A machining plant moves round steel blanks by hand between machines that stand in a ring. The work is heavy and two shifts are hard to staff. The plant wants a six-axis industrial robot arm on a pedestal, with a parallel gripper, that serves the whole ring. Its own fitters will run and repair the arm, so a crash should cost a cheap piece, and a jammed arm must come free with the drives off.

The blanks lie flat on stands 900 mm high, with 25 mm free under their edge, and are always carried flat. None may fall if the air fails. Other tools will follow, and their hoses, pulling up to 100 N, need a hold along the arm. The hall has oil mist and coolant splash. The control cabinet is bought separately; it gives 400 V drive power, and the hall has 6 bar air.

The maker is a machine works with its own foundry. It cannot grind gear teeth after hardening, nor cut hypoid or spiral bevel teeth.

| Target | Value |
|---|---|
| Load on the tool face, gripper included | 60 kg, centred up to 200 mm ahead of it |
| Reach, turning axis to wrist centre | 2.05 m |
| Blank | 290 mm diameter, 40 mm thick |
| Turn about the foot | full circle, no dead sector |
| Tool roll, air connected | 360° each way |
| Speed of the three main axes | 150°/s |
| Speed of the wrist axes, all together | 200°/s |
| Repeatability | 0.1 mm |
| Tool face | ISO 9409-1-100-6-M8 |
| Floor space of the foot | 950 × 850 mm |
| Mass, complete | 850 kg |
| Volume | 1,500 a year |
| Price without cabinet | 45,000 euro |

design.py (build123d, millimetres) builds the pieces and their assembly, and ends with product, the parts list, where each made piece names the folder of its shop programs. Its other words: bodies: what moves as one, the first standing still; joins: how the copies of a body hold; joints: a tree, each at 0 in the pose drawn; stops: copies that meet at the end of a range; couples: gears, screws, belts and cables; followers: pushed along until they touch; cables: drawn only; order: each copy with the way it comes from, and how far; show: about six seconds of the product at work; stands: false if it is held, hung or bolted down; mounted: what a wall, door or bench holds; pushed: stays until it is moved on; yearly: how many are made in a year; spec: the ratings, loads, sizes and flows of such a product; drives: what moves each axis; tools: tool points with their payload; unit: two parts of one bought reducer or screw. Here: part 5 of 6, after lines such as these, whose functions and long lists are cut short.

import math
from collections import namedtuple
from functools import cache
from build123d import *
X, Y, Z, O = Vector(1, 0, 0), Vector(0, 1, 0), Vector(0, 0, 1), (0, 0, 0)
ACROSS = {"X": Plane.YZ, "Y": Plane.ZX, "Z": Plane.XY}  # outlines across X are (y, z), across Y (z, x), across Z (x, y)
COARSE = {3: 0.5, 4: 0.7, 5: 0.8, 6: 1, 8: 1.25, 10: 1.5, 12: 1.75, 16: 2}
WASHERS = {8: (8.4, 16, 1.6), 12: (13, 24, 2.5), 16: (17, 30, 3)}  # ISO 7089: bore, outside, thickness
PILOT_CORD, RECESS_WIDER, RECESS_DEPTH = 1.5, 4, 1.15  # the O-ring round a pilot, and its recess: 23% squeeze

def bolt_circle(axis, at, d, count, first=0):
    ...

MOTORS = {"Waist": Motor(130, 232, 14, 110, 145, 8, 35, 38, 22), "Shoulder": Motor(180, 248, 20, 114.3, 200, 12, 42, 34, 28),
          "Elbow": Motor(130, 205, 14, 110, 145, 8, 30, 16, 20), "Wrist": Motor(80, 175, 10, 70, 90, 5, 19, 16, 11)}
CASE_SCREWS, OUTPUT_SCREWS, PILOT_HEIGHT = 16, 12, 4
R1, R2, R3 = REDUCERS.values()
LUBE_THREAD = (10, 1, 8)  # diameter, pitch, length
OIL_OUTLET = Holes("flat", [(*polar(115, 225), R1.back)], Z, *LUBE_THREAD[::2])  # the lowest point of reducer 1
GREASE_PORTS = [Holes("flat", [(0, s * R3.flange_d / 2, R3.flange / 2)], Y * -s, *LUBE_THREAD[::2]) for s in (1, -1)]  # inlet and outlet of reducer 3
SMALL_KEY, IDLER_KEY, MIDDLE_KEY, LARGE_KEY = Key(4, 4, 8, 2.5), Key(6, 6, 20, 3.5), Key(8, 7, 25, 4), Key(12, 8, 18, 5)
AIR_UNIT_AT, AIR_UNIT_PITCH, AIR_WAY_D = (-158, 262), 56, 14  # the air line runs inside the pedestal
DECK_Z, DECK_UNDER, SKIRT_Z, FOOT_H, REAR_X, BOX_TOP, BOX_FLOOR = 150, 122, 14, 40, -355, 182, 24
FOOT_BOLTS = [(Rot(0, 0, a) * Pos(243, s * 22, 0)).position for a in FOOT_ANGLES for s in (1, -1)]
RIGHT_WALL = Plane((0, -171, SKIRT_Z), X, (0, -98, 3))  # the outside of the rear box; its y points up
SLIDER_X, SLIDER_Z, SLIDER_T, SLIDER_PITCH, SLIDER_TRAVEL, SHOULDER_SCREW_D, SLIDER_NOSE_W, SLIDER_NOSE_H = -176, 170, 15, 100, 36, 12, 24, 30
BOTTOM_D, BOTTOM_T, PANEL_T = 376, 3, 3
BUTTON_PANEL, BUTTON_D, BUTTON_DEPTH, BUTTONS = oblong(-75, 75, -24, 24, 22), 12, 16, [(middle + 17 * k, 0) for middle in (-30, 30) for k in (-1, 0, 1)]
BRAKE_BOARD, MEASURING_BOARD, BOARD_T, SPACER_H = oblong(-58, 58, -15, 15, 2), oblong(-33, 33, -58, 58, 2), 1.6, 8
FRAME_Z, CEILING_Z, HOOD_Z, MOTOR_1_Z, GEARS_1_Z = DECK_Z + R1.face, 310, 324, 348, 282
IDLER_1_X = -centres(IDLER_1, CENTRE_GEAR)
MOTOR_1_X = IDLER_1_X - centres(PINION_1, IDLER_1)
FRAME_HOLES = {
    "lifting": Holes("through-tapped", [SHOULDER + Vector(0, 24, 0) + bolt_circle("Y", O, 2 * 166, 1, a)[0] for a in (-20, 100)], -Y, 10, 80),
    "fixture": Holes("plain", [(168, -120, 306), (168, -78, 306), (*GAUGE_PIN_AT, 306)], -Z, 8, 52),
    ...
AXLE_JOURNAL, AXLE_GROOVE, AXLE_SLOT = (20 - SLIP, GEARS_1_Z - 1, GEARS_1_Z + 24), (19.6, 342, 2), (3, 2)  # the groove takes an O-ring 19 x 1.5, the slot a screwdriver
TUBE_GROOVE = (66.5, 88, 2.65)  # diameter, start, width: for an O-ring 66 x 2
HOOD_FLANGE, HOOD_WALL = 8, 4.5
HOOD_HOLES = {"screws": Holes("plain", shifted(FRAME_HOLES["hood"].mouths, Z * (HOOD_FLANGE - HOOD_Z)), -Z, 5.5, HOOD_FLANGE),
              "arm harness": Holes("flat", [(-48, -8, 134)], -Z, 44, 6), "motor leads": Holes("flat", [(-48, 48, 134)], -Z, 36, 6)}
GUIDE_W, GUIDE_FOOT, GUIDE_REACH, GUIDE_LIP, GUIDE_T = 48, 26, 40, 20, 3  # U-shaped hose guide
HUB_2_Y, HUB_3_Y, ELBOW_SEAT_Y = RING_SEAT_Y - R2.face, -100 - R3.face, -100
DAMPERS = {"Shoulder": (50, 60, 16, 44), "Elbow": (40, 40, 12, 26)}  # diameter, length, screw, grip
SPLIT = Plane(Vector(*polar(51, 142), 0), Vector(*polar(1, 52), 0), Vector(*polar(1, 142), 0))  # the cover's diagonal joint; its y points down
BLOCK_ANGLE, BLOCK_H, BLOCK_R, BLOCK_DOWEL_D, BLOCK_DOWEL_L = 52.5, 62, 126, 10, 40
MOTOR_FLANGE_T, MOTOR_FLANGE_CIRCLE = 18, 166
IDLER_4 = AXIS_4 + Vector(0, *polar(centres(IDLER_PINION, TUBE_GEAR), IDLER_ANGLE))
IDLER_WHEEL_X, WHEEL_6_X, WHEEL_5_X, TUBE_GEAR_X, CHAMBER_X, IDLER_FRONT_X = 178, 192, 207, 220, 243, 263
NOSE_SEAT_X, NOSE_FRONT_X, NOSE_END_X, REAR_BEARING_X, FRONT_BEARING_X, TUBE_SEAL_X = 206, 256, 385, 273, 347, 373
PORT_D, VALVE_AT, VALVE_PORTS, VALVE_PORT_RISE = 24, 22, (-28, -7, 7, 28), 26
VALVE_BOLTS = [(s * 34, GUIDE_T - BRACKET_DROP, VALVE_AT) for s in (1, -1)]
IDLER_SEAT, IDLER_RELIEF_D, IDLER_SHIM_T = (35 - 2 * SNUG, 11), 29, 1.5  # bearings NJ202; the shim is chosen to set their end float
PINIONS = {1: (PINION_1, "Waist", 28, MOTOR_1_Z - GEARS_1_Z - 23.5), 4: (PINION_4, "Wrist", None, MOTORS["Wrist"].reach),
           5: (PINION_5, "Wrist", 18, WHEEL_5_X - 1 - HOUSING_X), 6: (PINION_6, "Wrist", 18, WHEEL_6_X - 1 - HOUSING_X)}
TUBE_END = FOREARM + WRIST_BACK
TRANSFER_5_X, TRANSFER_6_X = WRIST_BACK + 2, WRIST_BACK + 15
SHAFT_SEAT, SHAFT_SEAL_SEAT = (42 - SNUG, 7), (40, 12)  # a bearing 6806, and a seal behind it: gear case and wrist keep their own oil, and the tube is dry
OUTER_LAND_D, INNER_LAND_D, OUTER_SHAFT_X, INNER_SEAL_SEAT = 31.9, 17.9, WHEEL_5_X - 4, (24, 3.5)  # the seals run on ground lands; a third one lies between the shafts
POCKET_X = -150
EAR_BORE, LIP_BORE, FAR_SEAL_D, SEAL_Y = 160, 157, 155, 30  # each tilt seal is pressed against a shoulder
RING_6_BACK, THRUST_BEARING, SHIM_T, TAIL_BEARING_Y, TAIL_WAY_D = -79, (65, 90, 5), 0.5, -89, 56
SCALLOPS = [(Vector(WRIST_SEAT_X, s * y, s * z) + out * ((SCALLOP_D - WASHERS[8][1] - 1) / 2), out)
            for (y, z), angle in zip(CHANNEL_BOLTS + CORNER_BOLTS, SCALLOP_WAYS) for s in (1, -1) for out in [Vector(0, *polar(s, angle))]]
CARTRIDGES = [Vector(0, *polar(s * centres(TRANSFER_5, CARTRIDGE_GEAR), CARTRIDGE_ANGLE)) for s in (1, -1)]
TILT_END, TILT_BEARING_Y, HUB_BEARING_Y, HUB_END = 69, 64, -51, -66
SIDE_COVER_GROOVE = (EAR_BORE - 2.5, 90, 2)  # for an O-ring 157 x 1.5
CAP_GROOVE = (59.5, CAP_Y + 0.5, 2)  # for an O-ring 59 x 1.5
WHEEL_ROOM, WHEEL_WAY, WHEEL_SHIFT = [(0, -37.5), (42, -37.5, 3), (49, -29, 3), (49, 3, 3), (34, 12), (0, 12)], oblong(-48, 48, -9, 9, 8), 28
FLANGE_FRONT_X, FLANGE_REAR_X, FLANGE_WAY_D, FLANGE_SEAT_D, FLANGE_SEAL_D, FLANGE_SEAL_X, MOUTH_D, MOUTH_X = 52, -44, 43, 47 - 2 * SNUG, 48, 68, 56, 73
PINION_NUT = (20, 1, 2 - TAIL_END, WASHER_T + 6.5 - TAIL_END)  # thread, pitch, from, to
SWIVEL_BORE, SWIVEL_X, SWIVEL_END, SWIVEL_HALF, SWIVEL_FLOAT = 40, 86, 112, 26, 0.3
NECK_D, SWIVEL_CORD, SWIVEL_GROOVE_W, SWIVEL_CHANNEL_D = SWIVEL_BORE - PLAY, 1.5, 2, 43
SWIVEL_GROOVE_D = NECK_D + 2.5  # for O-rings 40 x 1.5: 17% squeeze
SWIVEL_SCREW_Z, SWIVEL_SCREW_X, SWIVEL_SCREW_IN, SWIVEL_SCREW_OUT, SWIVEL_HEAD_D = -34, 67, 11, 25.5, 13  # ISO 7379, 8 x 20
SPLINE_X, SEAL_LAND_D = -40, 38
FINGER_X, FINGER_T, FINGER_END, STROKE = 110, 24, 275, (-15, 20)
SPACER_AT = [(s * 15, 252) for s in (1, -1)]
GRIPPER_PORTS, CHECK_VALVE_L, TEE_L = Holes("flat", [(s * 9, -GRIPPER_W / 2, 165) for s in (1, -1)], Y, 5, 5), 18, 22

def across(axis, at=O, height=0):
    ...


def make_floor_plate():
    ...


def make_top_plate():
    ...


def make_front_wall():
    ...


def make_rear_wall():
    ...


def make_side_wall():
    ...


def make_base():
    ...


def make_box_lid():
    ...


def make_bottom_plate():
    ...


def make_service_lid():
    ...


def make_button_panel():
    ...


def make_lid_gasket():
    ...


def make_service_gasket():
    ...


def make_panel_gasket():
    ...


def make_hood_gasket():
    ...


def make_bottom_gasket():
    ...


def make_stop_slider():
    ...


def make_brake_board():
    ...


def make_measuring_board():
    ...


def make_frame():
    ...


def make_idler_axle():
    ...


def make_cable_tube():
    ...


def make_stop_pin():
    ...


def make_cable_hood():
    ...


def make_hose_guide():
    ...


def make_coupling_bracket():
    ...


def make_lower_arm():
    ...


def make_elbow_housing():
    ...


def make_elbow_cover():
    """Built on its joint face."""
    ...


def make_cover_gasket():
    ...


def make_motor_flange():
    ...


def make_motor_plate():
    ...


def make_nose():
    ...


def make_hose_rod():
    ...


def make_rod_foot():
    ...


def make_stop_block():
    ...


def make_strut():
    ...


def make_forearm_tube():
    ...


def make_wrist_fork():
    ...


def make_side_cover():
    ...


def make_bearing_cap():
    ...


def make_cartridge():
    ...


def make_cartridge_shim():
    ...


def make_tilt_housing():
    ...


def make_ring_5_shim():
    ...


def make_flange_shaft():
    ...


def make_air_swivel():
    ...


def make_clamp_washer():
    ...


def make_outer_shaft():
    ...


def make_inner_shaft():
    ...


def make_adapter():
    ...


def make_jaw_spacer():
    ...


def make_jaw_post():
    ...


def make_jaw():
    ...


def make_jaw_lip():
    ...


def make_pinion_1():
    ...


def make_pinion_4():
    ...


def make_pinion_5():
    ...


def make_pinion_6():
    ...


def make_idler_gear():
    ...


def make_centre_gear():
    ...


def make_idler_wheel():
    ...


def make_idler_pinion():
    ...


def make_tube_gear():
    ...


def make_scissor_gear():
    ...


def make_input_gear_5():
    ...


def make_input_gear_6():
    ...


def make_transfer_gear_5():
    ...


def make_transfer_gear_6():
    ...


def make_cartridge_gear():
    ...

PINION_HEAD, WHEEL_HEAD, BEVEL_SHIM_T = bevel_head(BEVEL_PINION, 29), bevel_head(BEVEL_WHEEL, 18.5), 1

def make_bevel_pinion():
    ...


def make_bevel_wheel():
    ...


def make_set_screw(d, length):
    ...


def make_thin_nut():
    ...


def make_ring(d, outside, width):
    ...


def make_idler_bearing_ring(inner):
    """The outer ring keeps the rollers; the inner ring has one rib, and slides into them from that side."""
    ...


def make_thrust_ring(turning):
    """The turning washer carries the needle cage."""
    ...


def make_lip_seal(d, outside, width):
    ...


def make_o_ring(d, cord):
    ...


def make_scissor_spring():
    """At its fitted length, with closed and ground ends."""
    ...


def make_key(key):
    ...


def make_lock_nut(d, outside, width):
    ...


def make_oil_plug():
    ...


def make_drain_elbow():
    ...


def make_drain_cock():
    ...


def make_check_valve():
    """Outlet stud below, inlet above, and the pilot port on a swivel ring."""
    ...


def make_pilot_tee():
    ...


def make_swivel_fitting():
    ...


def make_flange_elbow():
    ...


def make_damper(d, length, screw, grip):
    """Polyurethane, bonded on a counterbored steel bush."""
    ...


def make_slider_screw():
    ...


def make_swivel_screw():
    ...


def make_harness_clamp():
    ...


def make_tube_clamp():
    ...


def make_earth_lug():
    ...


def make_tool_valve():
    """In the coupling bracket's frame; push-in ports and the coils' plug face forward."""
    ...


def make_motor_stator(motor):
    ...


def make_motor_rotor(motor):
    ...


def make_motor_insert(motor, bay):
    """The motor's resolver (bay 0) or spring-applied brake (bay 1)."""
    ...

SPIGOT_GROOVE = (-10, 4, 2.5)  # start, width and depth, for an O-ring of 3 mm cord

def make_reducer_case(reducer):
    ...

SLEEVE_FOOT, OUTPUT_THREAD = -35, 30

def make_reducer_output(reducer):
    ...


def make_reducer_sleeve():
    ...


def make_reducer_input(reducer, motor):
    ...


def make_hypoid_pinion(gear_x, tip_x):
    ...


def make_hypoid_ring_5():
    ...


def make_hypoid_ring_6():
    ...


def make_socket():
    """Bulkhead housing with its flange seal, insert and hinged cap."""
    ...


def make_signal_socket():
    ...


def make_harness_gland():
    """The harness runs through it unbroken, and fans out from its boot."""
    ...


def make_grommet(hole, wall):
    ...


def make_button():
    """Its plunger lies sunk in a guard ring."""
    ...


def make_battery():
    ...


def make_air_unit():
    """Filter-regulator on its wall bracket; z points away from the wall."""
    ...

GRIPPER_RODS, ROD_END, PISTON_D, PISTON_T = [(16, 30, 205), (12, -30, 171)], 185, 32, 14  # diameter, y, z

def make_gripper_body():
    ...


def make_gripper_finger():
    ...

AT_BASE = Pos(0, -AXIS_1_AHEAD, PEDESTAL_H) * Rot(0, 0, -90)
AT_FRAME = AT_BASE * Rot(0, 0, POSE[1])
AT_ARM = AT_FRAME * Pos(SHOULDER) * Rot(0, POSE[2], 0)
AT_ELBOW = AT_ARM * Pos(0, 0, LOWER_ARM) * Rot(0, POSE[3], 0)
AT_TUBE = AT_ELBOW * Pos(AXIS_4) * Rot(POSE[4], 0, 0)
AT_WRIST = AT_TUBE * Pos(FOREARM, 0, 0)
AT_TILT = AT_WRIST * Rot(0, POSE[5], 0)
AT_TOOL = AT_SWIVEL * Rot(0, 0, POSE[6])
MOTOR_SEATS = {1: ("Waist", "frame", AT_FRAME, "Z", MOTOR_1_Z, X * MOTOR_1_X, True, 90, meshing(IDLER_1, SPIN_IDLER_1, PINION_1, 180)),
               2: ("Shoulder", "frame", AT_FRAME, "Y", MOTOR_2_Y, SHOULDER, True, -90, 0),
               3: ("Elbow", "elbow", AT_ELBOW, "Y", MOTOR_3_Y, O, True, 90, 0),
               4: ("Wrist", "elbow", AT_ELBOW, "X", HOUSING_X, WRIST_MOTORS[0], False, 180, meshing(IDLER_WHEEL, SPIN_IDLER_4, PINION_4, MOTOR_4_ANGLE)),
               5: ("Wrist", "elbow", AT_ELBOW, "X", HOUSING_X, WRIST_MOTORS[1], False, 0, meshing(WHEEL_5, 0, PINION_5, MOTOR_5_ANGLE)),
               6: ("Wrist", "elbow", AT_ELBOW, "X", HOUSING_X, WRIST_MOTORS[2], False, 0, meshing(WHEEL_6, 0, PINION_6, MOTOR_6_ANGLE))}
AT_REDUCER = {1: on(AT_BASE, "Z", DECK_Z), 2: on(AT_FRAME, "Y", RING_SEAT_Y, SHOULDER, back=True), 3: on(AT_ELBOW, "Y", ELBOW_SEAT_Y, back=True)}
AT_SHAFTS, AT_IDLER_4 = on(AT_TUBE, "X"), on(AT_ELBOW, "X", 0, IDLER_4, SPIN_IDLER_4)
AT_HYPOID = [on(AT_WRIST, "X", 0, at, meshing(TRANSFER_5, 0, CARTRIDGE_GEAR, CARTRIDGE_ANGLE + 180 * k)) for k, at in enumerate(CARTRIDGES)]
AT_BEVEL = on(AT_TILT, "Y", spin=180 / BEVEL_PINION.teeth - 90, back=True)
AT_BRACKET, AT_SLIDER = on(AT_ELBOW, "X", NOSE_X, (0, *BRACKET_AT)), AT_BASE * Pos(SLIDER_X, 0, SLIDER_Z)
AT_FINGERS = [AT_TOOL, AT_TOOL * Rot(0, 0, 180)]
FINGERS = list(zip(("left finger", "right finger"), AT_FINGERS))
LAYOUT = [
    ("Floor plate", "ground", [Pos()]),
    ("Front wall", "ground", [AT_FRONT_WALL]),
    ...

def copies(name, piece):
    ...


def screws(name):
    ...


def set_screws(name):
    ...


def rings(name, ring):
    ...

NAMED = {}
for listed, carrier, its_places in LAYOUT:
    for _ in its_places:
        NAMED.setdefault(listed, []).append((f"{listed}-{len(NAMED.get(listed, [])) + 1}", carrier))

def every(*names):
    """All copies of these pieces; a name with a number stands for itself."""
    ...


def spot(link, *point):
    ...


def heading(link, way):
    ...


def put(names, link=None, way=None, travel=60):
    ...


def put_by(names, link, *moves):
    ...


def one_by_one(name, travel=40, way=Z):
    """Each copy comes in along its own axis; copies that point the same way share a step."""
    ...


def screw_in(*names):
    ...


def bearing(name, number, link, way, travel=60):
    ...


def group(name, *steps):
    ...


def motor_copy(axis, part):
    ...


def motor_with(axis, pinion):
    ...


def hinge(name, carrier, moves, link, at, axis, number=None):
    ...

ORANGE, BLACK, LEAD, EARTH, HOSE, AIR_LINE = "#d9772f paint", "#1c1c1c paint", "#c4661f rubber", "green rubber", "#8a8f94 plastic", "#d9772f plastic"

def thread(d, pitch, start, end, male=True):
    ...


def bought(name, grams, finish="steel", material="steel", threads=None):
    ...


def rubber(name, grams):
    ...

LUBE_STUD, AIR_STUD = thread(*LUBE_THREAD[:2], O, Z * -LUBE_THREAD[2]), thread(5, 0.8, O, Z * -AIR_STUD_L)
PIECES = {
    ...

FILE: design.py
    "Check valve": bought("pilot-operated air check valve M5, with 4 mm push-in pilot port", 15, "aluminium", "aluminium",
                          [AIR_STUD, thread(5, 0.8, Z * CHECK_VALVE_L, Z * (CHECK_VALVE_L - GRIPPER_PORTS.depth), False)]),
    "Pilot tee": bought("swivel push-in run tee M5 for 4 mm tube", 6, "aluminium", "aluminium", [AIR_STUD]),
    "Swivel fitting": bought("straight push-in fitting M5 for 4 mm tube, with hex socket and seal", 3, "steel", "brass", [AIR_STUD]),
    "Flange elbow": bought("swivel push-in banjo elbow M5 for 4 mm tube, with hex socket and seal", 5, "aluminium", "aluminium", [AIR_STUD]),
    "Swivel O-ring": rubber(f"O-ring {SWIVEL_BORE} x {SWIVEL_CORD} FKM", 0.4),
    "Swivel screw": bought("shoulder screw ISO 7379, 8 x 20 with M6", 15, "blackened steel", threads=[thread(6, 1, O, Z * -SWIVEL_SCREW_IN)]),
    "Tube clamp": bought("rubber-lined split clamp for 4 mm twin tube, with M8 stud", 18, ORANGE, threads=[thread(8, 1.25, O, Z * -9)]),
    "Dowel": {"bought": "ISO2338 8x20"}, "Nose dowel": {"bought": "ISO2338 8x35"}, "Foot dowel": {"bought": "ISO2338 16x40"}, "Block dowel": {"bought": f"ISO2338 {BLOCK_DOWEL_D}x{BLOCK_DOWEL_L}"},
    "Foot washer": {"bought": "ISO7089 M16"}, "Flange washer": {"bought": "ISO7089 M20"}, "Clamp nut": {"bought": "ISO4035 M8"},
    **{name: {"bought": f"ISO7089 M{d}", "finish": "blackened steel"} for name, d in (("Output 2 washer", 16), ("Output 3 washer", 12), ("Wrist washer", 8))},  # hardened, 300 HV
    "Slider screw": bought("shoulder screw ISO 7379, 12 x 16 with M10", 40, "blackened steel", threads=[thread(10, 1.5, O, Z * -16)]),
    **{f"{size} motor O-ring": rubber(f"O-ring {int(motor.pilot)} x {PILOT_CORD} FKM", 1) for size, motor in MOTORS.items()},
    "Frame O-ring": rubber(f"O-ring {R1.pilot} x {PILOT_CORD} FKM", 2), "Cap O-ring": rubber("O-ring 59 x 1.5 FKM", 1), "Axle O-ring": rubber("O-ring 19 x 1.5 FKM", 0.2),
    "Bracket grommet": rubber("cable grommet for a 24 mm hole", 2),
    "Preload shim": bought("shim ring DIN 988 40x50x1", 6), "Ring 6 shim": bought("shim ring DIN 988 70x90x0.5", 10), "Bevel shim": bought("shim ring 30x37x1", 3),
    "Trunnion shim": bought("shim ring 20x35x0.5", 3), "Idler shim": bought("support ring DIN 988 15x21x1.5", 2), "Idler spacer": bought("support ring DIN 988 20x28x2", 5),
    "Harness clamp": bought("rubber-lined split cable clamp 28 with M8 stud", 35, ORANGE, threads=[thread(8, 1.25, O, Z * -9)]),
    "Earth lug": bought("toothed earth ring terminal M6, 4 mm2", 2, material="copper"),
    "Tool valve": bought("bistable 5/2 solenoid valve G1/8, 24 V 1 W, with push-in fittings, silencers and keyed plug", 130, "aluminium", "aluminium",
                         [thread(4, 0.7, p, Vector(p) + Y * 9, False) for p in VALVE_BOLTS]),
    "Shoulder damper": bought("polyurethane buffer 50 x 60 on a steel bush 36", 400, "#d9772f plastic"),
    "Elbow damper": bought("polyurethane buffer 40 x 40 on a steel bush 22", 105, "#d9772f plastic"),
    "Power socket": bought("heavy-duty connector 10 B, insert with 6 contacts 690 V 40 A and 12 contacts 400 V 10 A, keyed, with flange seal and cap", 320, ORANGE, "aluminium"),
    "Shoulder socket": bought("heavy-duty connector 10 B, insert with 4 contacts 690 V 63 A and 4 contacts 250 V 16 A, keyed, with flange seal and cap", 320, ORANGE, "aluminium"),
    "Signal socket": bought("screened circular connector M23, 12 contacts 50 V 7 A, keyed, M20x1.5 with seal and cap", 70, ORANGE, "brass", [thread(20, 1.5, O, Z * -10)]),
    "Harness gland": bought("split cable gland M36x1.5 with strain relief and breakout boot", 80, ORANGE, "aluminium", [thread(36, 1.5, O, Z * -10)]),
    "Brake button": bought("guarded push button M12, 24 V 5 A, with board pins", 6, "#d9772f plastic", "PA6", [thread(BUTTON_D, 0.75, Z * PANEL_T, Z * -BUTTON_DEPTH)]),
    "Button nut": bought("knurled ring nut M12x0.75", 2, threads=[thread(BUTTON_D, 0.75, O, Z * 3, False)]),
    "Board spacer": bought("spacer sleeve 3.2 x 6 x 8", 0.3, "white plastic", "PA6"),
    "Battery": bought("backup battery pack 7.2 V 7.2 Ah, fused and protected, with keyed plug", 110, "black plastic", "ABS"),
    "Air unit": bought("air filter-regulator G1/4 with gauge and wall bracket", 480, BLACK, "aluminium"),
    "Gripper body": bought("wide pneumatic gripper, twin cylinder 32 mm bore, rack-synchronised", 2900, "aluminium", "aluminium"),
    "Gripper finger": bought("wide pneumatic gripper, twin cylinder 32 mm bore, rack-synchronised", 1200, "aluminium", "aluminium",
                             [thread(8, 1.25, (FINGER_X + FINGER_T, y, z), (FINGER_X, y, z), False) for y, z in SPACER_AT])}
for n, r in ((2, R2), (3, R3)):
    PIECES[f"Reducer {n} output"]["threads"] = [thread(r.out_screw, COARSE[r.out_screw], p, p - Z * OUTPUT_THREAD, False) for p in bolt_circle("Z", Z * r.face, r.out_circle, OUTPUT_SCREWS, 15)]
PIECES["Reducer 3 case"]["threads"] = [thread(8, 1.25, p, p + Z * 16, False) for p in bolt_circle("Z", Z * R3.back, MOTOR_FLANGE_CIRCLE, 4)]
for name in ("Cartridge screw", "Wrist motor screw"):  # one size, so one class
    PIECES[name]["bought"] += " 12.9"
PIECES["Bevel pinion"]["threads"] = [thread(*PINION_NUT[:2], Z * PINION_NUT[2], Z * PINION_NUT[3])]
for name, pitch, ports in (("Reducer 1 case", LUBE_THREAD[1], [OIL_OUTLET]), ("Reducer 3 case", LUBE_THREAD[1], GREASE_PORTS), ("Gripper body", COARSE[GRIPPER_PORTS.d], [GRIPPER_PORTS])):
    PIECES[name].setdefault("threads", []).extend(thread(port.d, pitch, p, Vector(p) + port.way * port.depth, False) for port in ports for p in port.mouths)

# bearing: what its inner rings and its outer rings are pressed on and in; None where they slide
BEARING_SEATS = {"Idler 1 bearing": (None, "Idler gear-1"), "Idler 4 bearing": ("Idler pinion-1", "Motor plate-1", "Nose-1"),
                 "Tube rear bearing": ("Forearm tube-1", "Nose-1"), "Tube front bearing": ("Forearm tube-1", "Nose-1"),
                 "Outer shaft bearing": ("Outer shaft-1", None, "Forearm tube-1"), "Inner shaft rear bearing": ("Inner shaft-1", "Motor plate-1"),
                 "Inner shaft front bearing": ("Inner shaft-1", None), "Cartridge 5 bearing": ("Hypoid pinion 5-1", "Cartridge-1"),
                 "Cartridge 6 bearing": ("Hypoid pinion 6-1", "Cartridge-2"), "Tilt bearing": ("Side cover-1", "Hypoid ring 5-1"),
                 "Bevel head bearing": ("Bevel pinion-1", "Tilt housing-1"), "Bevel tail bearing": ("Hypoid ring 6-1", "Wrist fork-1"),
                 "Flange front bearing": ("Flange shaft-1", "Tilt housing-1"), "Flange rear bearing": ("Bevel wheel-1", "Tilt housing-1")}
# wheel, key, shaft
KEYED = [("Tube gear-1", "Large key-1", "Forearm tube-1"), ("Idler wheel-1", "Idler key-1", "Idler pinion-1"), ("Input gear 5-1", "Small key-1", "Outer shaft-1"),
         ("Transfer gear 5-1", "Small key-2", "Outer shaft-1"), ("Input gear 6-1", "Small key-3", "Inner shaft-1"), ("Transfer gear 6-1", "Small key-4", "Inner shaft-1"),
         ("Cartridge gear-1", "Small key-5", "Hypoid pinion 5-1"), ("Cartridge gear-2", "Small key-6", "Hypoid pinion 6-1"), ("Hypoid ring 6-1", "Middle key-1", "Bevel pinion-1")]
PRESSED = [*[(part, shaft) for wheel, key, shaft in KEYED for part in (wheel, key)],
           *[(ring, seats[0]) for name, seats in BEARING_SEATS.items() if seats[0] for ring in every(f"{name} inner")],
           *[(ring, bore) for name, seats in BEARING_SEATS.items() for k, ring in enumerate(every(f"{name} outer"), 1) for bore in [seats[min(k, len(seats) - 1)]] if bore],
           *[(f"Pinion {n}-1" if n in PINIONS else f"Reducer {n} input-1", motor_copy(n, "rotor")) for n in MOTOR_SEATS],
           ("Centre gear-1", "Reducer 1 input-1"), ("Stop pin-2", "Frame-1"), ("Cable tube-1", "Frame-1"), ("Tube seal-1", "Nose-1"), ("Bevel wheel-1", "Flange shaft-1"),
           *[(seal, "Forearm tube-1") for seal in every("Outer shaft seal")], ("Inner shaft seal-1", "Outer shaft-1"),
           ("Right tilt seal-1", "Wrist fork-1"), ("Left tilt seal-1", "Wrist fork-1"), ("Flange seal-1", "Tilt housing-1"), ("Sealing cap-1", "Tilt housing-1"),
           *[(dowel, piece) for name, piece in (("Foot dowel", "Top plate-1"), ("Nose dowel", "Nose-1"), ("Block dowel", "Elbow housing-1")) for dowel in every(name)],
           *zip(every("Dowel"), ("Forearm tube-1", "Forearm tube-1", "Flange shaft-1", "Adapter-1", "Adapter-1"))]


def reducer_with_ring(n, parts, *on_the_press):
    return group(f"reducer {n}", put(", ".join(f"Reducer {n} {part}" for part in parts)), *on_the_press, put(f"Reducer {n} O-ring", AT_REDUCER[n], -Z, 90))


def cartridge_steps(k):
    n, at = 5 + k, AT_HYPOID[k]
    return [group(f"cartridge {n}", put(f"Hypoid pinion {n}"), bearing(f"Cartridge {n} bearing", 2, at, -Z, 100), put(f"Cartridge-{k + 1}", at, -Z, 100),
                  bearing(f"Cartridge {n} bearing", 1, at, -Z), put(f"Shaft nut-{k + 1}", at, -Z), put(f"Small key-{5 + k}", at, X, 40)),
            put(f"Cartridge shim-{k + 1}", at, -Z), put(f"@cartridge {n}", at, -Z, 160)]


def jaw_steps(k):
    at, n = AT_FINGERS[k], k + 1
    pair = lambda name: f"{name}-{2 * k + 1}, {name}-{2 * k + 2}"
    return [group(f"jaw {n}", put(f"Jaw post-{n}"), put(f"Jaw-{n}", at, Z), put(f"Jaw lip-{n}", at, Z), put(pair("Jaw screw"), at, Z), put(pair("Lip screw"), at, Z)),
            put(pair("Jaw spacer"), at, X), put(f"@jaw {n}", at, X, 150), put(pair("Post screw"), at, X, 90)]


ORDER = [
    put("Floor plate"), put("Front wall, Rear wall", Pos(), Z), put("Side wall", Pos(), Z, 380), put("Top plate", Pos(), Z), put("Air unit", Pos(), -Y, 120), *screw_in("Air unit screw"),
    group("waist", put("Base"), reducer_with_ring(1, ("case", "output", "input"), put("Centre gear", AT_BASE, Z)), put("@reducer 1", AT_BASE, Z, 140), *screw_in("Case 1 screw"),
          put("Drain elbow", AT_BASE, -Z), put("Stop slider", AT_BASE, Z), put("Slider screw", AT_BASE, Z), put("Frame O-ring", AT_BASE, Z, 120),
          group("frame", put("Frame"), group("idler 1", put("Idler gear"), bearing("Idler 1 bearing", 1, AT_FRAME, -Z), put("Idler spacer", AT_FRAME, Z), bearing("Idler 1 bearing", 2, AT_FRAME, Z)),
                put_by("@idler 1", AT_FRAME, X * (MOTOR_1_X - IDLER_1_X), Z * 90), group("axle", put("Idler axle"), put("Axle O-ring", AT_FRAME, Z)), put("@axle", AT_FRAME, Z, 100),
                put("Stop pin-1", AT_FRAME, -Z, 80), put("Stop pin-2", AT_FRAME, Z), put("Pin set screw", AT_FRAME, X, 30),
                put("Cable tube", AT_FRAME, -Z, 140), put("Cable tube O-ring", AT_FRAME, -Z)),
          put("@frame", AT_FRAME, Z, 150), *screw_in("Output 1 screw"), put("Axle set screw", AT_FRAME, X, 30),
          group("floor", put("Bottom plate"), put("Harness clamp-4, Harness clamp-5", AT_BASE, Z), put("Clamp nut", AT_BASE, -Z)),
          put("Bottom gasket", AT_BASE, -Z), put("@floor", AT_BASE, -Z), *screw_in("Bottom screw"), put("Air grommet", AT_BASE, -Z)),
    put("Foot dowel", Pos(), Z), put("@waist", Pos(), Z, 100), *[put_by(washer, AT_BASE, Z * 5, bolt.normalized() * 250) for washer, bolt in zip(every("Foot washer"), FOOT_BOLTS)],
    *[put_by(screw, AT_BASE, Z * 65, bolt.normalized() * 250) for screw, bolt in zip(every("Foot screw"), FOOT_BOLTS)],
    *[put_by(name, AT_FRAME, Z * 11, Y * 450) for name in ("Hood gasket", "Cable hood")],
    *[put_by(screw, AT_FRAME, Z * 17, Y * 6 * y) for screw, (_, y, _) in zip(every("Hood screw"), FRAME_HOLES["hood"].mouths)],

    put("Harness grommet, Lead grommet", AT_FRAME, Z), *motor_with(1, "Pinion 1"), *screw_in("Motor 1 screw"),
    reducer_with_ring(2, ("case", "output")), put("@reducer 2", AT_FRAME, -Y, 220), *screw_in("Case 2 screw"), *motor_with(2, "Reducer 2 input"), *screw_in("Motor 2 screw"),
    group("lower arm", put("Lower arm"), put("Shoulder damper, Elbow damper, Earth lug-2", AT_ARM, Y, 120), *screw_in("Shoulder damper screw", "Elbow damper screw"), put("Earth screw-2", AT_ARM, Y)),
    put("@lower arm", AT_ARM, -Y, 150), *one_by_one("Output 2 washer", 180), *screw_in("Output 2 screw"),
    group("elbow", put("Elbow housing"),
          group("drive 3", reducer_with_ring(3, ("case", "output")), put("@reducer 3"), *one_by_one("Grease plug", 15), put("Motor flange", AT_ELBOW, Y), *screw_in("Motor flange screw"),
                *motor_with(3, "Reducer 3 input"), *screw_in("Motor 3 screw")),
          put("@drive 3", AT_ELBOW, -Y, 300), *screw_in("Case 3 screw"), put("Harness gland", AT_ELBOW, X), put("Block dowel", AT_ELBOW, -Y), put("Stop block", AT_ELBOW, -Y), *screw_in("Block screw")),
    put("@elbow", AT_ELBOW, Y, 100), *one_by_one("Output 3 washer", 120), *screw_in("Output 3 screw"),
    group("forearm", put("Nose"), put("Idler 4 bearing outer-2", AT_TUBE, -X, 120),
          group("tube", put("Forearm tube"), put("Tube seal", AT_TUBE, -X, 180), bearing("Tube front bearing", 1, AT_TUBE, -X, 170)),
          put("@tube", AT_TUBE, X, 190), bearing("Tube rear bearing", 1, AT_TUBE, -X, 120), put("Tube nut", AT_TUBE, -X, 110),
          put("Scissor gear", AT_TUBE, -X, 100), put("Scissor spring", AT_TUBE, -X, 100), put_by("Large key", AT_SHAFTS, X * 7, Z * -90), put("Tube gear", AT_TUBE, -X, 90),
          put("Outer shaft", AT_TUBE, X, 600), put("Outer shaft seal-1", AT_TUBE, -X), put("Outer shaft seal-2", AT_TUBE, X),
          bearing("Outer shaft bearing", 1, AT_TUBE, -X), bearing("Outer shaft bearing", 2, AT_TUBE, X),
          put_by("Small key-1", AT_SHAFTS, X * 10, Z * -50), put("Small key-2", AT_SHAFTS, X, 110), put("Input gear 5", AT_TUBE, -X), put("Transfer gear 5", AT_TUBE, X),
          group("shaft 6", put("Inner shaft"), put("Small key-4", AT_SHAFTS, X), put("Transfer gear 6", AT_TUBE, X), bearing("Inner shaft front bearing", 1, AT_TUBE, X)),
          put("@shaft 6", AT_TUBE, X, 660), put("Inner shaft seal", AT_TUBE, -X), put_by("Small key-3", AT_SHAFTS, X * 10, Z * -50), put("Input gear 6", AT_TUBE, -X),
          group("idler 4", put("Idler pinion"), put("Idler key", AT_IDLER_4, X), put("Idler wheel", AT_TUBE, -X), put("Idler shim", AT_TUBE, -X),
                put("Idler 4 bearing inner-1", AT_TUBE, -X), put("Idler 4 bearing inner-2", AT_TUBE, X)),
          put("@idler 4", AT_TUBE, -X, 100), bearing("Inner shaft rear bearing", 1, AT_TUBE, -X), put("Nose dowel", AT_TUBE, -X),
          group("motor plate", put("Motor plate"), put("Idler 4 bearing outer-1", AT_TUBE, X)), put("@motor plate", AT_TUBE, -X), *screw_in("Plate screw"),
          *[step for n in (4, 5, 6) for step in motor_with(n, f"Pinion {n}")], *screw_in("Wrist motor screw")),
    put("@forearm", AT_TUBE, X, 220), *one_by_one("Nose screw", 300), put("Dowel-1, Dowel-2", AT_TUBE, X),
    group("wrist", put("Wrist fork"), put("Ring 6 shim", AT_WRIST, Y, 200), bearing("Thrust bearing", 1, AT_WRIST, Y, 200), put("Right tilt seal", AT_WRIST, Y, 160),
          group("tilt", put("Tilt housing"), group("wheel", put("Bevel wheel"), put("Bevel shim", AT_TILT, -X)), put_by("@wheel", AT_TILT, X * WHEEL_SHIFT, Y * 130),
                bearing("Flange rear bearing", 1, AT_TILT, -X), bearing("Flange front bearing", 1, AT_TILT, X), put("Flange seal", AT_TILT, X),
                put("Bevel pinion", AT_BEVEL, Z), bearing("Bevel head bearing", 1, AT_BEVEL, Z, 80), put("Middle key", AT_BEVEL, X, 80), put("Hypoid ring 6", AT_BEVEL, Z)),
          put("@tilt", AT_WRIST, Y, 220), bearing("Bevel tail bearing", 1, AT_WRIST, -Y), put("Trunnion shim", AT_WRIST, -Y), put("Clamp washer", AT_WRIST, -Y), put("Shaft nut-3", AT_WRIST, -Y),
          group("flange", put("Flange shaft"), group("swivel", put("Air swivel"), *[put(ring, AT_TOOL, Z, 25) for ring in every("Swivel O-ring")], put("Swivel fitting", AT_TILT, -Y, 20)),
                put("@swivel", AT_TOOL, -Z, 190)),
          put("Swivel screw", AT_TILT, X, 30), put("@flange", AT_TOOL, Z, 180), put_by("Flange washer", AT_TILT, X * -24, Z * 150), put_by("Shaft nut-4", AT_TILT, X * -19.4, Z * 150), put_by("Sealing cap", AT_TILT, X * -12, Z * 150),
          put("Left tilt seal", AT_WRIST, Y, 90), put("Ring 5 shim", AT_WRIST, Y), put("Hypoid ring 5", AT_WRIST, Y), *screw_in("Ring gear screw"), bearing("Tilt bearing", 1, AT_TILT, Y),
          group("side cover", put("Side cover"), put("Side cover O-ring", AT_WRIST, -Y), put("Preload shim", AT_WRIST, -Y)), put("@side cover", AT_WRIST, Y), *screw_in("Side cover screw"),
          group("cap", put("Bearing cap"), put("Cap O-ring", AT_WRIST, Y)), put("@cap", AT_WRIST, -Y), *screw_in("Cap screw"),
          *cartridge_steps(0), *cartridge_steps(1), *screw_in("Cartridge screw"), put("Cartridge gear", AT_WRIST, -X)),
    put("@wrist", AT_WRIST, X, 80), *[put_by(copy, AT_WRIST, X * lift, out * 150) for name, lift in (("Wrist washer", 3), ("Wrist screw", 41)) for copy, (_, out) in zip(every(name), SCALLOPS)],
    put("Cover gasket", AT_ELBOW, SPLIT.z_dir, 260), put("Elbow cover", AT_ELBOW, SPLIT.z_dir, 260), *screw_in("Cover screw"),
    group("rod", put("Rod foot"), put("Strut", AT_ELBOW, Z), put("Hose rod", AT_ELBOW, Z)), put("@rod", AT_ELBOW, Z), *screw_in("Rod screw"),
    put("Coupling bracket", AT_ELBOW, -Z), *screw_in("Bracket screw"), put("Tool valve", AT_ELBOW, X, 100), *screw_in("Valve screw"), put("Bracket grommet", AT_ELBOW, -Z, 30),
    *one_by_one("Hose guide"), *screw_in("Guide screw"), *one_by_one("Oil plug", 25),
    put("Harness clamp-1", AT_FRAME, Z, 12), put("Harness clamp-2", AT_ARM, Y, 12), put("Harness clamp-3", AT_ELBOW, -Z, 12), put("Earth lug-1", AT_BASE, Z, 170), put("Earth screw-1", AT_BASE, Z, 170),
    put("Board spacer", AT_BASE, Z, 170), put("Measuring board", AT_BASE, Z, 170), *screw_in("Board screw"), put("Battery", AT_BASE, Z, 170), *screw_in("Battery screw"),
    put("Power socket, Shoulder socket", AT_BASE, -X), *screw_in("Socket screw"), put("Signal socket, Drain cock", AT_BASE, RIGHT_WALL.z_dir),
    group("buttons", put("Button panel"), put("Brake button", AT_BASE, -X), put("Button nut", AT_BASE, X), put("Brake board", AT_BASE, X)),
    put("Service gasket, Panel gasket", AT_BASE, -X), put("@buttons", AT_BASE, -X), put("Service lid", AT_BASE, -X), *screw_in("Panel screw"),
    put("Lid gasket", AT_BASE, -X, 160), put_by("Box lid", AT_BASE, Z * 5, X * -160), *screw_in("Lid screw"),
    *one_by_one("Tube clamp", 12), put("Flange elbow", AT_TOOL, Z, 20), put("Dowel-3", AT_TOOL, Z), put("Adapter", AT_TOOL, Z), *screw_in("Adapter screw"), put("Dowel-4, Dowel-5", AT_TOOL, Z),
    put("Gripper body, Gripper finger", AT_TOOL, Z), *screw_in("Gripper screw"), put("Check valve", AT_TOOL, -Y), put("Pilot tee", AT_TOOL, -Y),
    *jaw_steps(0), *jaw_steps(1)]


if __name__ == "__main__":
    assembly = Compound(children=[
        *copies("Floor plate", make_floor_plate()),  # Floor plate
        *copies("Front wall", make_front_wall()),  # Front wall
        *copies("Rear wall", make_rear_wall()),  # Rear wall
        *copies("Side wall", make_side_wall()),  # Side wall
        *copies("Top plate", make_top_plate()),  # Top plate
        *copies("Air unit", make_air_unit()),  # Air unit
        *copies("Base", make_base()),  # Base
        *copies("Foot dowel", make_ring(0, 16, 40)),  # Foot dowel
        *copies("Foot washer", make_ring(*WASHERS[16])),  # Foot washer
        *copies("Drain elbow", make_drain_elbow()),  # Drain elbow
        *copies("Drain cock", make_drain_cock()),  # Drain cock
        *copies("Box lid", make_box_lid()),  # Box lid
        *copies("Lid gasket", make_lid_gasket()),  # Lid gasket
        *copies("Service gasket", make_service_gasket()),  # Service gasket
        *copies("Panel gasket", make_panel_gasket()),  # Panel gasket
        *copies("Stop slider", make_stop_slider()),  # Stop slider
        *copies("Slider screw", make_slider_screw()),  # Slider screw
        *copies("Earth lug", make_earth_lug()),  # Earth lug
        *copies("Harness clamp", make_harness_clamp()),  # Harness clamp
        *copies("Clamp nut", make_thin_nut()),  # Clamp nut
        *copies("Bottom plate", make_bottom_plate()),  # Bottom plate
        *copies("Bottom gasket", make_bottom_gasket()),  # Bottom gasket
        *copies("Air grommet", make_grommet(AIR_WAY_D, BOTTOM_T)),  # Air grommet
        *copies("Service lid", make_service_lid()),  # Service lid
        *copies("Button panel", make_button_panel()),  # Button panel
        *copies("Brake button", make_button()),  # Brake button
        *copies("Button nut", make_ring(BUTTON_D, 16, 3)),  # Button nut
        *copies("Brake board", make_brake_board()),  # Brake board
        *copies("Power socket", make_socket()),  # Power socket
        *copies("Shoulder socket", make_socket()),  # Shoulder socket
        *copies("Signal socket", make_signal_socket()),  # Signal socket
        *copies("Board spacer", make_ring(3.2, 6, SPACER_H)),  # Board spacer
        *copies("Measuring board", make_measuring_board()),  # Measuring board
        *copies("Battery", make_battery()),  # Battery
        *copies("Reducer 1 case", make_reducer_case(R1)),  # Reducer 1 case
        *copies("Reducer 1 output", make_reducer_output(R1)),  # Reducer 1 output
        *copies("Reducer 1 input", make_reducer_sleeve()),  # Reducer 1 input
        *copies("Reducer 1 O-ring", make_o_ring(R1.body_d - 2 * SPIGOT_GROOVE[2], 3)),  # Reducer 1 O-ring
        *copies("Reducer 2 case", make_reducer_case(R2)),  # Reducer 2 case
        *copies("Reducer 2 output", make_reducer_output(R2)),  # Reducer 2 output
        *copies("Reducer 2 input", make_reducer_input(R2, MOTORS["Shoulder"])),  # Reducer 2 input
        *copies("Reducer 2 O-ring", make_o_ring(R2.body_d - 2 * SPIGOT_GROOVE[2], 3)),  # Reducer 2 O-ring
        *copies("Reducer 3 case", make_reducer_case(R3)),  # Reducer 3 case
        *copies("Reducer 3 output", make_reducer_output(R3)),  # Reducer 3 output
        *copies("Reducer 3 input", make_reducer_input(R3, MOTORS["Elbow"])),  # Reducer 3 input
        *copies("Reducer 3 O-ring", make_o_ring(R3.body_d - 2 * SPIGOT_GROOVE[2], 3)),  # Reducer 3 O-ring
        *copies("Waist motor stator", make_motor_stator(MOTORS["Waist"])),  # Waist motor stator
        *copies("Waist motor rotor", make_motor_rotor(MOTORS["Waist"])),  # Waist motor rotor
        *copies("Waist motor brake", make_motor_insert(MOTORS["Waist"], 1)),  # Waist motor brake
        *copies("Waist motor resolver", make_motor_insert(MOTORS["Waist"], 0)),  # Waist motor resolver
        *copies("Shoulder motor stator", make_motor_stator(MOTORS["Shoulder"])),  # Shoulder motor stator
        *copies("Shoulder motor rotor", make_motor_rotor(MOTORS["Shoulder"])),  # Shoulder motor rotor
        *copies("Shoulder motor brake", make_motor_insert(MOTORS["Shoulder"], 1)),  # Shoulder motor brake
        *copies("Shoulder motor resolver", make_motor_insert(MOTORS["Shoulder"], 0)),  # Shoulder motor resolver
        *copies("Elbow motor stator", make_motor_stator(MOTORS["Elbow"])),  # Elbow motor stator
        *copies("Elbow motor rotor", make_motor_rotor(MOTORS["Elbow"])),  # Elbow motor rotor
        *copies("Elbow motor brake", make_motor_insert(MOTORS["Elbow"], 1)),  # Elbow motor brake
        *copies("Elbow motor resolver", make_motor_insert(MOTORS["Elbow"], 0)),  # Elbow motor resolver
        *copies("Wrist motor stator", make_motor_stator(MOTORS["Wrist"])),  # Wrist motor stator
        *copies("Wrist motor rotor", make_motor_rotor(MOTORS["Wrist"])),  # Wrist motor rotor
        *copies("Wrist motor brake", make_motor_insert(MOTORS["Wrist"], 1)),  # Wrist motor brake
        *copies("Wrist motor resolver", make_motor_insert(MOTORS["Wrist"], 0)),  # Wrist motor resolver
        *copies("Waist motor O-ring", make_o_ring(MOTORS["Waist"].pilot, PILOT_CORD)),  # Waist motor O-ring
        *copies("Shoulder motor O-ring", make_o_ring(MOTORS["Shoulder"].pilot, PILOT_CORD)),  # Shoulder motor O-ring
        *copies("Elbow motor O-ring", make_o_ring(MOTORS["Elbow"].pilot, PILOT_CORD)),  # Elbow motor O-ring
        *copies("Wrist motor O-ring", make_o_ring(MOTORS["Wrist"].pilot, PILOT_CORD)),  # Wrist motor O-ring
        *copies("Frame O-ring", make_o_ring(R1.pilot, PILOT_CORD)),  # Frame O-ring
        *copies("Pinion 1", make_pinion_1()),  # Pinion 1
        *copies("Pinion 4", make_pinion_4()),  # Pinion 4
        *copies("Pinion 5", make_pinion_5()),  # Pinion 5
        *copies("Pinion 6", make_pinion_6()),  # Pinion 6
        *copies("Frame", make_frame()),  # Frame
        *copies("Centre gear", make_centre_gear()),  # Centre gear
        *copies("Idler gear", make_idler_gear()),  # Idler gear
        *copies("Idler axle", make_idler_axle()),  # Idler axle
        *copies("Axle O-ring", make_o_ring(AXLE_GROOVE[0], 1.5)),  # Axle O-ring
        *copies("Idler spacer", make_ring(20.1, 28, 2)),  # Idler spacer
        *copies("Cable tube", make_cable_tube()),  # Cable tube
        *copies("Cable tube O-ring", make_o_ring(TUBE_GROOVE[0], 2)),  # Cable tube O-ring
        *copies("Cable hood", make_cable_hood()),  # Cable hood
        *copies("Hood gasket", make_hood_gasket()),  # Hood gasket
        *copies("Harness grommet", make_grommet(HOOD_HOLES["arm harness"].d, HOOD_WALL)),  # Harness grommet
        *copies("Lead grommet", make_grommet(HOOD_HOLES["motor leads"].d, HOOD_WALL)),  # Lead grommet
        *copies("Stop pin", make_stop_pin()),  # Stop pin
        *copies("Oil plug", make_oil_plug()),  # Oil plug
        *copies("Grease plug", make_set_screw(*LUBE_THREAD[::2])),  # Grease plug
        *copies("Hose guide", make_hose_guide()),  # Hose guide
        *copies("Coupling bracket", make_coupling_bracket()),  # Coupling bracket
        *copies("Tool valve", make_tool_valve()),  # Tool valve
        *copies("Bracket grommet", make_grommet(PORT_D, GUIDE_T)),  # Bracket grommet
        *copies("Stop block", make_stop_block()),  # Stop block
        *copies("Block dowel", make_ring(0, BLOCK_DOWEL_D, BLOCK_DOWEL_L)),  # Block dowel
        *copies("Lower arm", make_lower_arm()),  # Lower arm
        *copies("Output 2 washer", make_ring(*WASHERS[16])),  # Output 2 washer
        *copies("Output 3 washer", make_ring(*WASHERS[12])),  # Output 3 washer
        *copies("Shoulder damper", make_damper(*DAMPERS["Shoulder"])),  # Shoulder damper
        *copies("Elbow damper", make_damper(*DAMPERS["Elbow"])),  # Elbow damper
        *copies("Elbow housing", make_elbow_housing()),  # Elbow housing
        *copies("Elbow cover", make_elbow_cover()),  # Elbow cover
        *copies("Cover gasket", make_cover_gasket()),  # Cover gasket
        *copies("Harness gland", make_harness_gland()),  # Harness gland
        *copies("Motor flange", make_motor_flange()),  # Motor flange
        *copies("Motor plate", make_motor_plate()),  # Motor plate
        *copies("Nose", make_nose()),  # Nose
        *copies("Dowel", make_ring(0, 8, 20)),  # Dowel
        *copies("Nose dowel", make_ring(0, 8, 35)),  # Nose dowel
        *copies("Rod foot", make_rod_foot()),  # Rod foot
        *copies("Strut", make_strut()),  # Strut
        *copies("Hose rod", make_hose_rod()),  # Hose rod
        *copies("Idler pinion", make_idler_pinion()),  # Idler pinion
        *copies("Idler wheel", make_idler_wheel()),  # Idler wheel
        *copies("Idler key", make_key(IDLER_KEY)),  # Idler key
        *copies("Idler shim", make_ring(15.1, 21, IDLER_SHIM_T)),  # Idler shim
        *copies("Forearm tube", make_forearm_tube()),  # Forearm tube
        *copies("Tube seal", make_lip_seal(100, 120, 12)),  # Tube seal
        *copies("Tube nut", make_lock_nut(70, 92, 12)),  # Tube nut
        *copies("Tube gear", make_tube_gear()),  # Tube gear
        *copies("Scissor gear", make_scissor_gear()),  # Scissor gear
        *copies("Scissor spring", make_scissor_spring()),  # Scissor spring
        *copies("Large key", make_key(LARGE_KEY)),  # Large key
        *copies("Outer shaft", make_outer_shaft()),  # Outer shaft
        *copies("Inner shaft", make_inner_shaft()),  # Inner shaft
        *copies("Outer shaft seal", make_lip_seal(OUTER_LAND_D, SHAFT_SEAL_SEAT[0], 4)),  # Outer shaft seal
        *copies("Inner shaft seal", make_lip_seal(INNER_LAND_D, INNER_SEAL_SEAT[0], 3)),  # Inner shaft seal
        *copies("Input gear 5", make_input_gear_5()),  # Input gear 5
        *copies("Input gear 6", make_input_gear_6()),  # Input gear 6
        *copies("Transfer gear 5", make_transfer_gear_5()),  # Transfer gear 5
        *copies("Transfer gear 6", make_transfer_gear_6()),  # Transfer gear 6
        *copies("Small key", make_key(SMALL_KEY)),  # Small key
        *copies("Wrist fork", make_wrist_fork()),  # Wrist fork
        *copies("Wrist washer", make_ring(*WASHERS[8])),  # Wrist washer
        *copies("Cartridge", make_cartridge()),  # Cartridge
        *copies("Cartridge shim", make_cartridge_shim()),  # Cartridge shim
        *copies("Hypoid pinion 5", make_hypoid_pinion(TRANSFER_5_X, -52)),  # Hypoid pinion 5
        *copies("Cartridge gear", make_cartridge_gear()),  # Cartridge gear
        *copies("Shaft nut", make_lock_nut(20, 32, 6)),  # Shaft nut
        *copies("Hypoid pinion 6", make_hypoid_pinion(TRANSFER_6_X, -43)),  # Hypoid pinion 6
        *copies("Hypoid ring 5", make_hypoid_ring_5()),  # Hypoid ring 5
        *copies("Hypoid ring 6", make_hypoid_ring_6()),  # Hypoid ring 6
        *copies("Bevel pinion", make_bevel_pinion()),  # Bevel pinion
        *copies("Thrust bearing inner", make_thrust_ring(True)),  # Thrust bearing inner
        *copies("Thrust bearing outer", make_thrust_ring(False)),  # Thrust bearing outer
        *copies("Trunnion shim", make_ring(20.1, 35, SHIM_T)),  # Trunnion shim
        *copies("Clamp washer", make_clamp_washer()),  # Clamp washer
        *copies("Middle key", make_key(MIDDLE_KEY)),  # Middle key
        *copies("Side cover", make_side_cover()),  # Side cover
        *copies("Side cover O-ring", make_o_ring(SIDE_COVER_GROOVE[0], 1.5)),  # Side cover O-ring
        *copies("Bearing cap", make_bearing_cap()),  # Bearing cap
        *copies("Cap O-ring", make_o_ring(CAP_GROOVE[0], 1.5)),  # Cap O-ring
        *copies("Preload shim", make_ring(40.1, 50, 1)),  # Preload shim
        *copies("Ring 5 shim", make_ring_5_shim()),  # Ring 5 shim
        *copies("Ring 6 shim", make_ring(70, THRUST_BEARING[1], SHIM_T)),  # Ring 6 shim
        *copies("Bevel shim", make_ring(30.1, 37, BEVEL_SHIM_T)),  # Bevel shim
        *copies("Right tilt seal", make_lip_seal(140, FAR_SEAL_D, 10)),  # Right tilt seal
        *copies("Left tilt seal", make_lip_seal(140, EAR_BORE, 10)),  # Left tilt seal
        *copies("Tilt housing", make_tilt_housing()),  # Tilt housing
        *copies("Flange seal", make_lip_seal(SEAL_LAND_D, FLANGE_SEAL_D, 4)),  # Flange seal
        *copies("Sealing cap", make_ring(0, 47, 7)),  # Sealing cap
        *copies("Flange shaft", make_flange_shaft()),  # Flange shaft
        *copies("Bevel wheel", make_bevel_wheel()),  # Bevel wheel
        *copies("Flange washer", make_ring(21, 37, 3)),  # Flange washer
        *copies("Tube clamp", make_tube_clamp()),  # Tube clamp
        *copies("Swivel screw", make_swivel_screw()),  # Swivel screw
        *copies("Air swivel", make_air_swivel()),  # Air swivel
        *copies("Swivel O-ring", make_o_ring(SWIVEL_GROOVE_D - 2 * SWIVEL_CORD, SWIVEL_CORD)),  # Swivel O-ring
        *copies("Swivel fitting", make_swivel_fitting()),  # Swivel fitting
        *copies("Flange elbow", make_flange_elbow()),  # Flange elbow
        *copies("Adapter", make_adapter()),  # Adapter
        *copies("Gripper body", make_gripper_body()),  # Gripper body
        *copies("Check valve", make_check_valve()),  # Check valve
        *copies("Pilot tee", make_pilot_tee()),  # Pilot tee
        *copies("Gripper finger", make_gripper_finger()),  # Gripper finger
        *copies("Jaw spacer", make_jaw_spacer()),  # Jaw spacer
        *copies("Jaw post", make_jaw_post()),  # Jaw post
        *copies("Jaw", make_jaw()),  # Jaw
        *copies("Jaw lip", make_jaw_lip()),  # Jaw lip
        *rings("Idler 1 bearing", "inner"),  # Idler 1 bearing inner
        *rings("Idler 1 bearing", "outer"),  # Idler 1 bearing outer
        *copies("Idler 4 bearing inner", make_idler_bearing_ring(True)),  # Idler 4 bearing inner
        *copies("Idler 4 bearing outer", make_idler_bearing_ring(False)),  # Idler 4 bearing outer
        *rings("Tube rear bearing", "inner"),  # Tube rear bearing inner
        *rings("Tube rear bearing", "outer"),  # Tube rear bearing outer
        *rings("Tube front bearing", "inner"),  # Tube front bearing inner
        *rings("Tube front bearing", "outer"),  # Tube front bearing outer
        *rings("Outer shaft bearing", "inner"),  # Outer shaft bearing inner
        *rings("Outer shaft bearing", "outer"),  # Outer shaft bearing outer
        *rings("Inner shaft rear bearing", "inner"),  # Inner shaft rear bearing inner
        *rings("Inner shaft rear bearing", "outer"),  # Inner shaft rear bearing outer
        *rings("Inner shaft front bearing", "inner"),  # Inner shaft front bearing inner
        *rings("Inner shaft front bearing", "outer"),  # Inner shaft front bearing outer
        *rings("Cartridge 5 bearing", "inner"),  # Cartridge 5 bearing inner
        *rings("Cartridge 5 bearing", "outer"),  # Cartridge 5 bearing outer
        *rings("Cartridge 6 bearing", "inner"),  # Cartridge 6 bearing inner
        *rings("Cartridge 6 bearing", "outer"),  # Cartridge 6 bearing outer
        *rings("Tilt bearing", "inner"),  # Tilt bearing inner
        *rings("Tilt bearing", "outer"),  # Tilt bearing outer
        *rings("Bevel head bearing", "inner"),  # Bevel head bearing inner
        *rings("Bevel head bearing", "outer"),  # Bevel head bearing outer
        *rings("Bevel tail bearing", "inner"),  # Bevel tail bearing inner
        *rings("Bevel tail bearing", "outer"),  # Bevel tail bearing outer
        *rings("Flange front bearing", "inner"),  # Flange front bearing inner
        *rings("Flange front bearing", "outer"),  # Flange front bearing outer
        *rings("Flange rear bearing", "inner"),  # Flange rear bearing inner
        *rings("Flange rear bearing", "outer"),  # Flange rear bearing outer
        *screws("Air unit screw"),  # Air unit screw
        *screws("Foot screw"),  # Foot screw
        *screws("Lid screw"),  # Lid screw
        *screws("Bottom screw"),  # Bottom screw
        *screws("Socket screw"),  # Socket screw
        *screws("Panel screw"),  # Panel screw
        *screws("Board screw"),  # Board screw
        *screws("Battery screw"),  # Battery screw
        *screws("Case 1 screw"),  # Case 1 screw
        *screws("Output 1 screw"),  # Output 1 screw
        *screws("Motor 1 screw"),  # Motor 1 screw
        *screws("Hood screw"),  # Hood screw
        *screws("Case 2 screw"),  # Case 2 screw
        *screws("Motor 2 screw"),  # Motor 2 screw
        *screws("Output 2 screw"),  # Output 2 screw
        *screws("Output 3 screw"),  # Output 3 screw
        *screws("Guide screw"),  # Guide screw
        *screws("Bracket screw"),  # Bracket screw
        *screws("Case 3 screw"),  # Case 3 screw
        *screws("Motor flange screw"),  # Motor flange screw
        *screws("Motor 3 screw"),  # Motor 3 screw
        *screws("Wrist motor screw"),  # Wrist motor screw
        *screws("Nose screw"),  # Nose screw
        *screws("Plate screw"),  # Plate screw
        *screws("Cover screw"),  # Cover screw
        *screws("Rod screw"),  # Rod screw
        *screws("Block screw"),  # Block screw
        *screws("Valve screw"),  # Valve screw
        *screws("Shoulder damper screw"),  # Shoulder damper screw
        *screws("Elbow damper screw"),  # Elbow damper screw
        *screws("Earth screw"),  # Earth screw
        *screws("Wrist screw"),  # Wrist screw
        *screws("Cartridge screw"),  # Cartridge screw
        *screws("Side cover screw"),  # Side cover screw
        *screws("Cap screw"),  # Cap screw
        *screws("Ring gear screw"),  # Ring gear screw
        *screws("Adapter screw"),  # Adapter screw
        *screws("Gripper screw"),  # Gripper screw
        *screws("Post screw"),  # Post screw
        *screws("Jaw screw"),  # Jaw screw
        *screws("Lip screw"),  # Lip screw
        *set_screws("Pin set screw"),  # Pin set screw
        *set_screws("Axle set screw"),  # Axle set screw
    ])

product = {
    "name": "Six-axis industrial robot, 60 kg at 2.05 m, on a pedestal with a parallel gripper",
    "yearly": 1500,
    "pieces": PIECES,
    "bodies": {body: [copy for named in NAMED.values() for copy, carrier in named if carrier == body] for body in dict.fromkeys(row[1] for row in LAYOUT)},
    # Not listed: screws, studs and the five lock nuts are set with thread locker, and bearing rings in aluminium with retaining compound. Flange sealant closes
    # the joints of motor flange and reducer 3, motor plate and nose, and tube and fork. Reducer 3 takes grease at its two plugs; the other gears take oil at theirs
    "joins": [*[[wall, plate, "weld"] for wall in every("Front wall", "Rear wall", "Side wall") for plate in every("Floor plate", "Top plate")],  # MIG fillets
              *[[side, wall, "weld"] for side in every("Side wall") for wall in every("Front wall", "Rear wall")],
              *[[strut, end, "weld"] for strut in every("Strut") for end in every("Hose rod", "Rod foot")],
              *[[a, b, "press"] for a, b in PRESSED], *[[button, "Brake board-1", "solder"] for button in every("Brake button")]],

    "joints": [hinge("axis 1", "ground", "frame", AT_FRAME, Z * DECK_Z, Z, 1), hinge("axis 2", "frame", "lower arm", AT_ARM, O, Y, 2),
               hinge("axis 3", "lower arm", "elbow", AT_ELBOW, Y * ELBOW_SEAT_Y, Y, 3), hinge("axis 4", "elbow", "forearm", AT_TUBE, X * FRONT_BEARING_X, X, 4),
               hinge("axis 5", "forearm", "tilt", AT_WRIST, O, Y, 5), hinge("axis 6", "tilt", "flange", AT_TILT, X * FLANGE_FRONT_X, X, 6),
               *[hinge(f"rotor {n}", body, f"rotor {n}", link, across(axis, at, h).origin, ACROSS[axis].z_dir) for n, (_, body, link, axis, h, at, *_) in MOTOR_SEATS.items()],
               hinge("centre gear", "frame", "centre gear", AT_FRAME, Z * DECK_Z, Z), hinge("idler 1", "frame", "idler 1", AT_FRAME, (IDLER_1_X, 0, GEARS_1_Z), Z),
               hinge("idler 4", "elbow", "idler 4", AT_ELBOW, IDLER_4 + X * TUBE_GEAR_X, X),
               *[hinge(f"shaft {n}", "forearm", f"shaft {n}", AT_TUBE, X * TUBE_END, X) for n in (5, 6)],
               *[hinge(f"hypoid {n}", "forearm", f"hypoid {n}", AT_WRIST, at + X * POCKET_X, X) for n, at in zip((5, 6), CARTRIDGES)],
               {"name": "slider", "type": "slide", "on": "ground", "moves": "slider", "at": spot(AT_SLIDER, O), "axis": heading(AT_BASE, Y), "range": [-SLIDER_TRAVEL, SLIDER_TRAVEL]},
               hinge("bevel", "tilt", "bevel", AT_TILT, Y * HUB_BEARING_Y, Y),
               *[{"name": body, "type": "slide", "on": "flange", "moves": body, "at": spot(at, 0, *GRIPPER_RODS[0][1:]), "axis": heading(at, X), "range": list(STROKE)} for body, at in FINGERS]],
    "stops": [*[{"joint": body, "at": end, "between": [finger, "Gripper body-1"]} for (body, _), finger in zip(FINGERS, every("Gripper finger")) for end in STROKE],
              *[{"joint": "slider", "at": s * SLIDER_TRAVEL, "between": ["Stop slider-1", "Base-1"]} for s in (1, -1)]],
    "followers": [{"joint": "slider", "between": ["Stop slider-1", "Stop pin-1"], "pushed": True}],
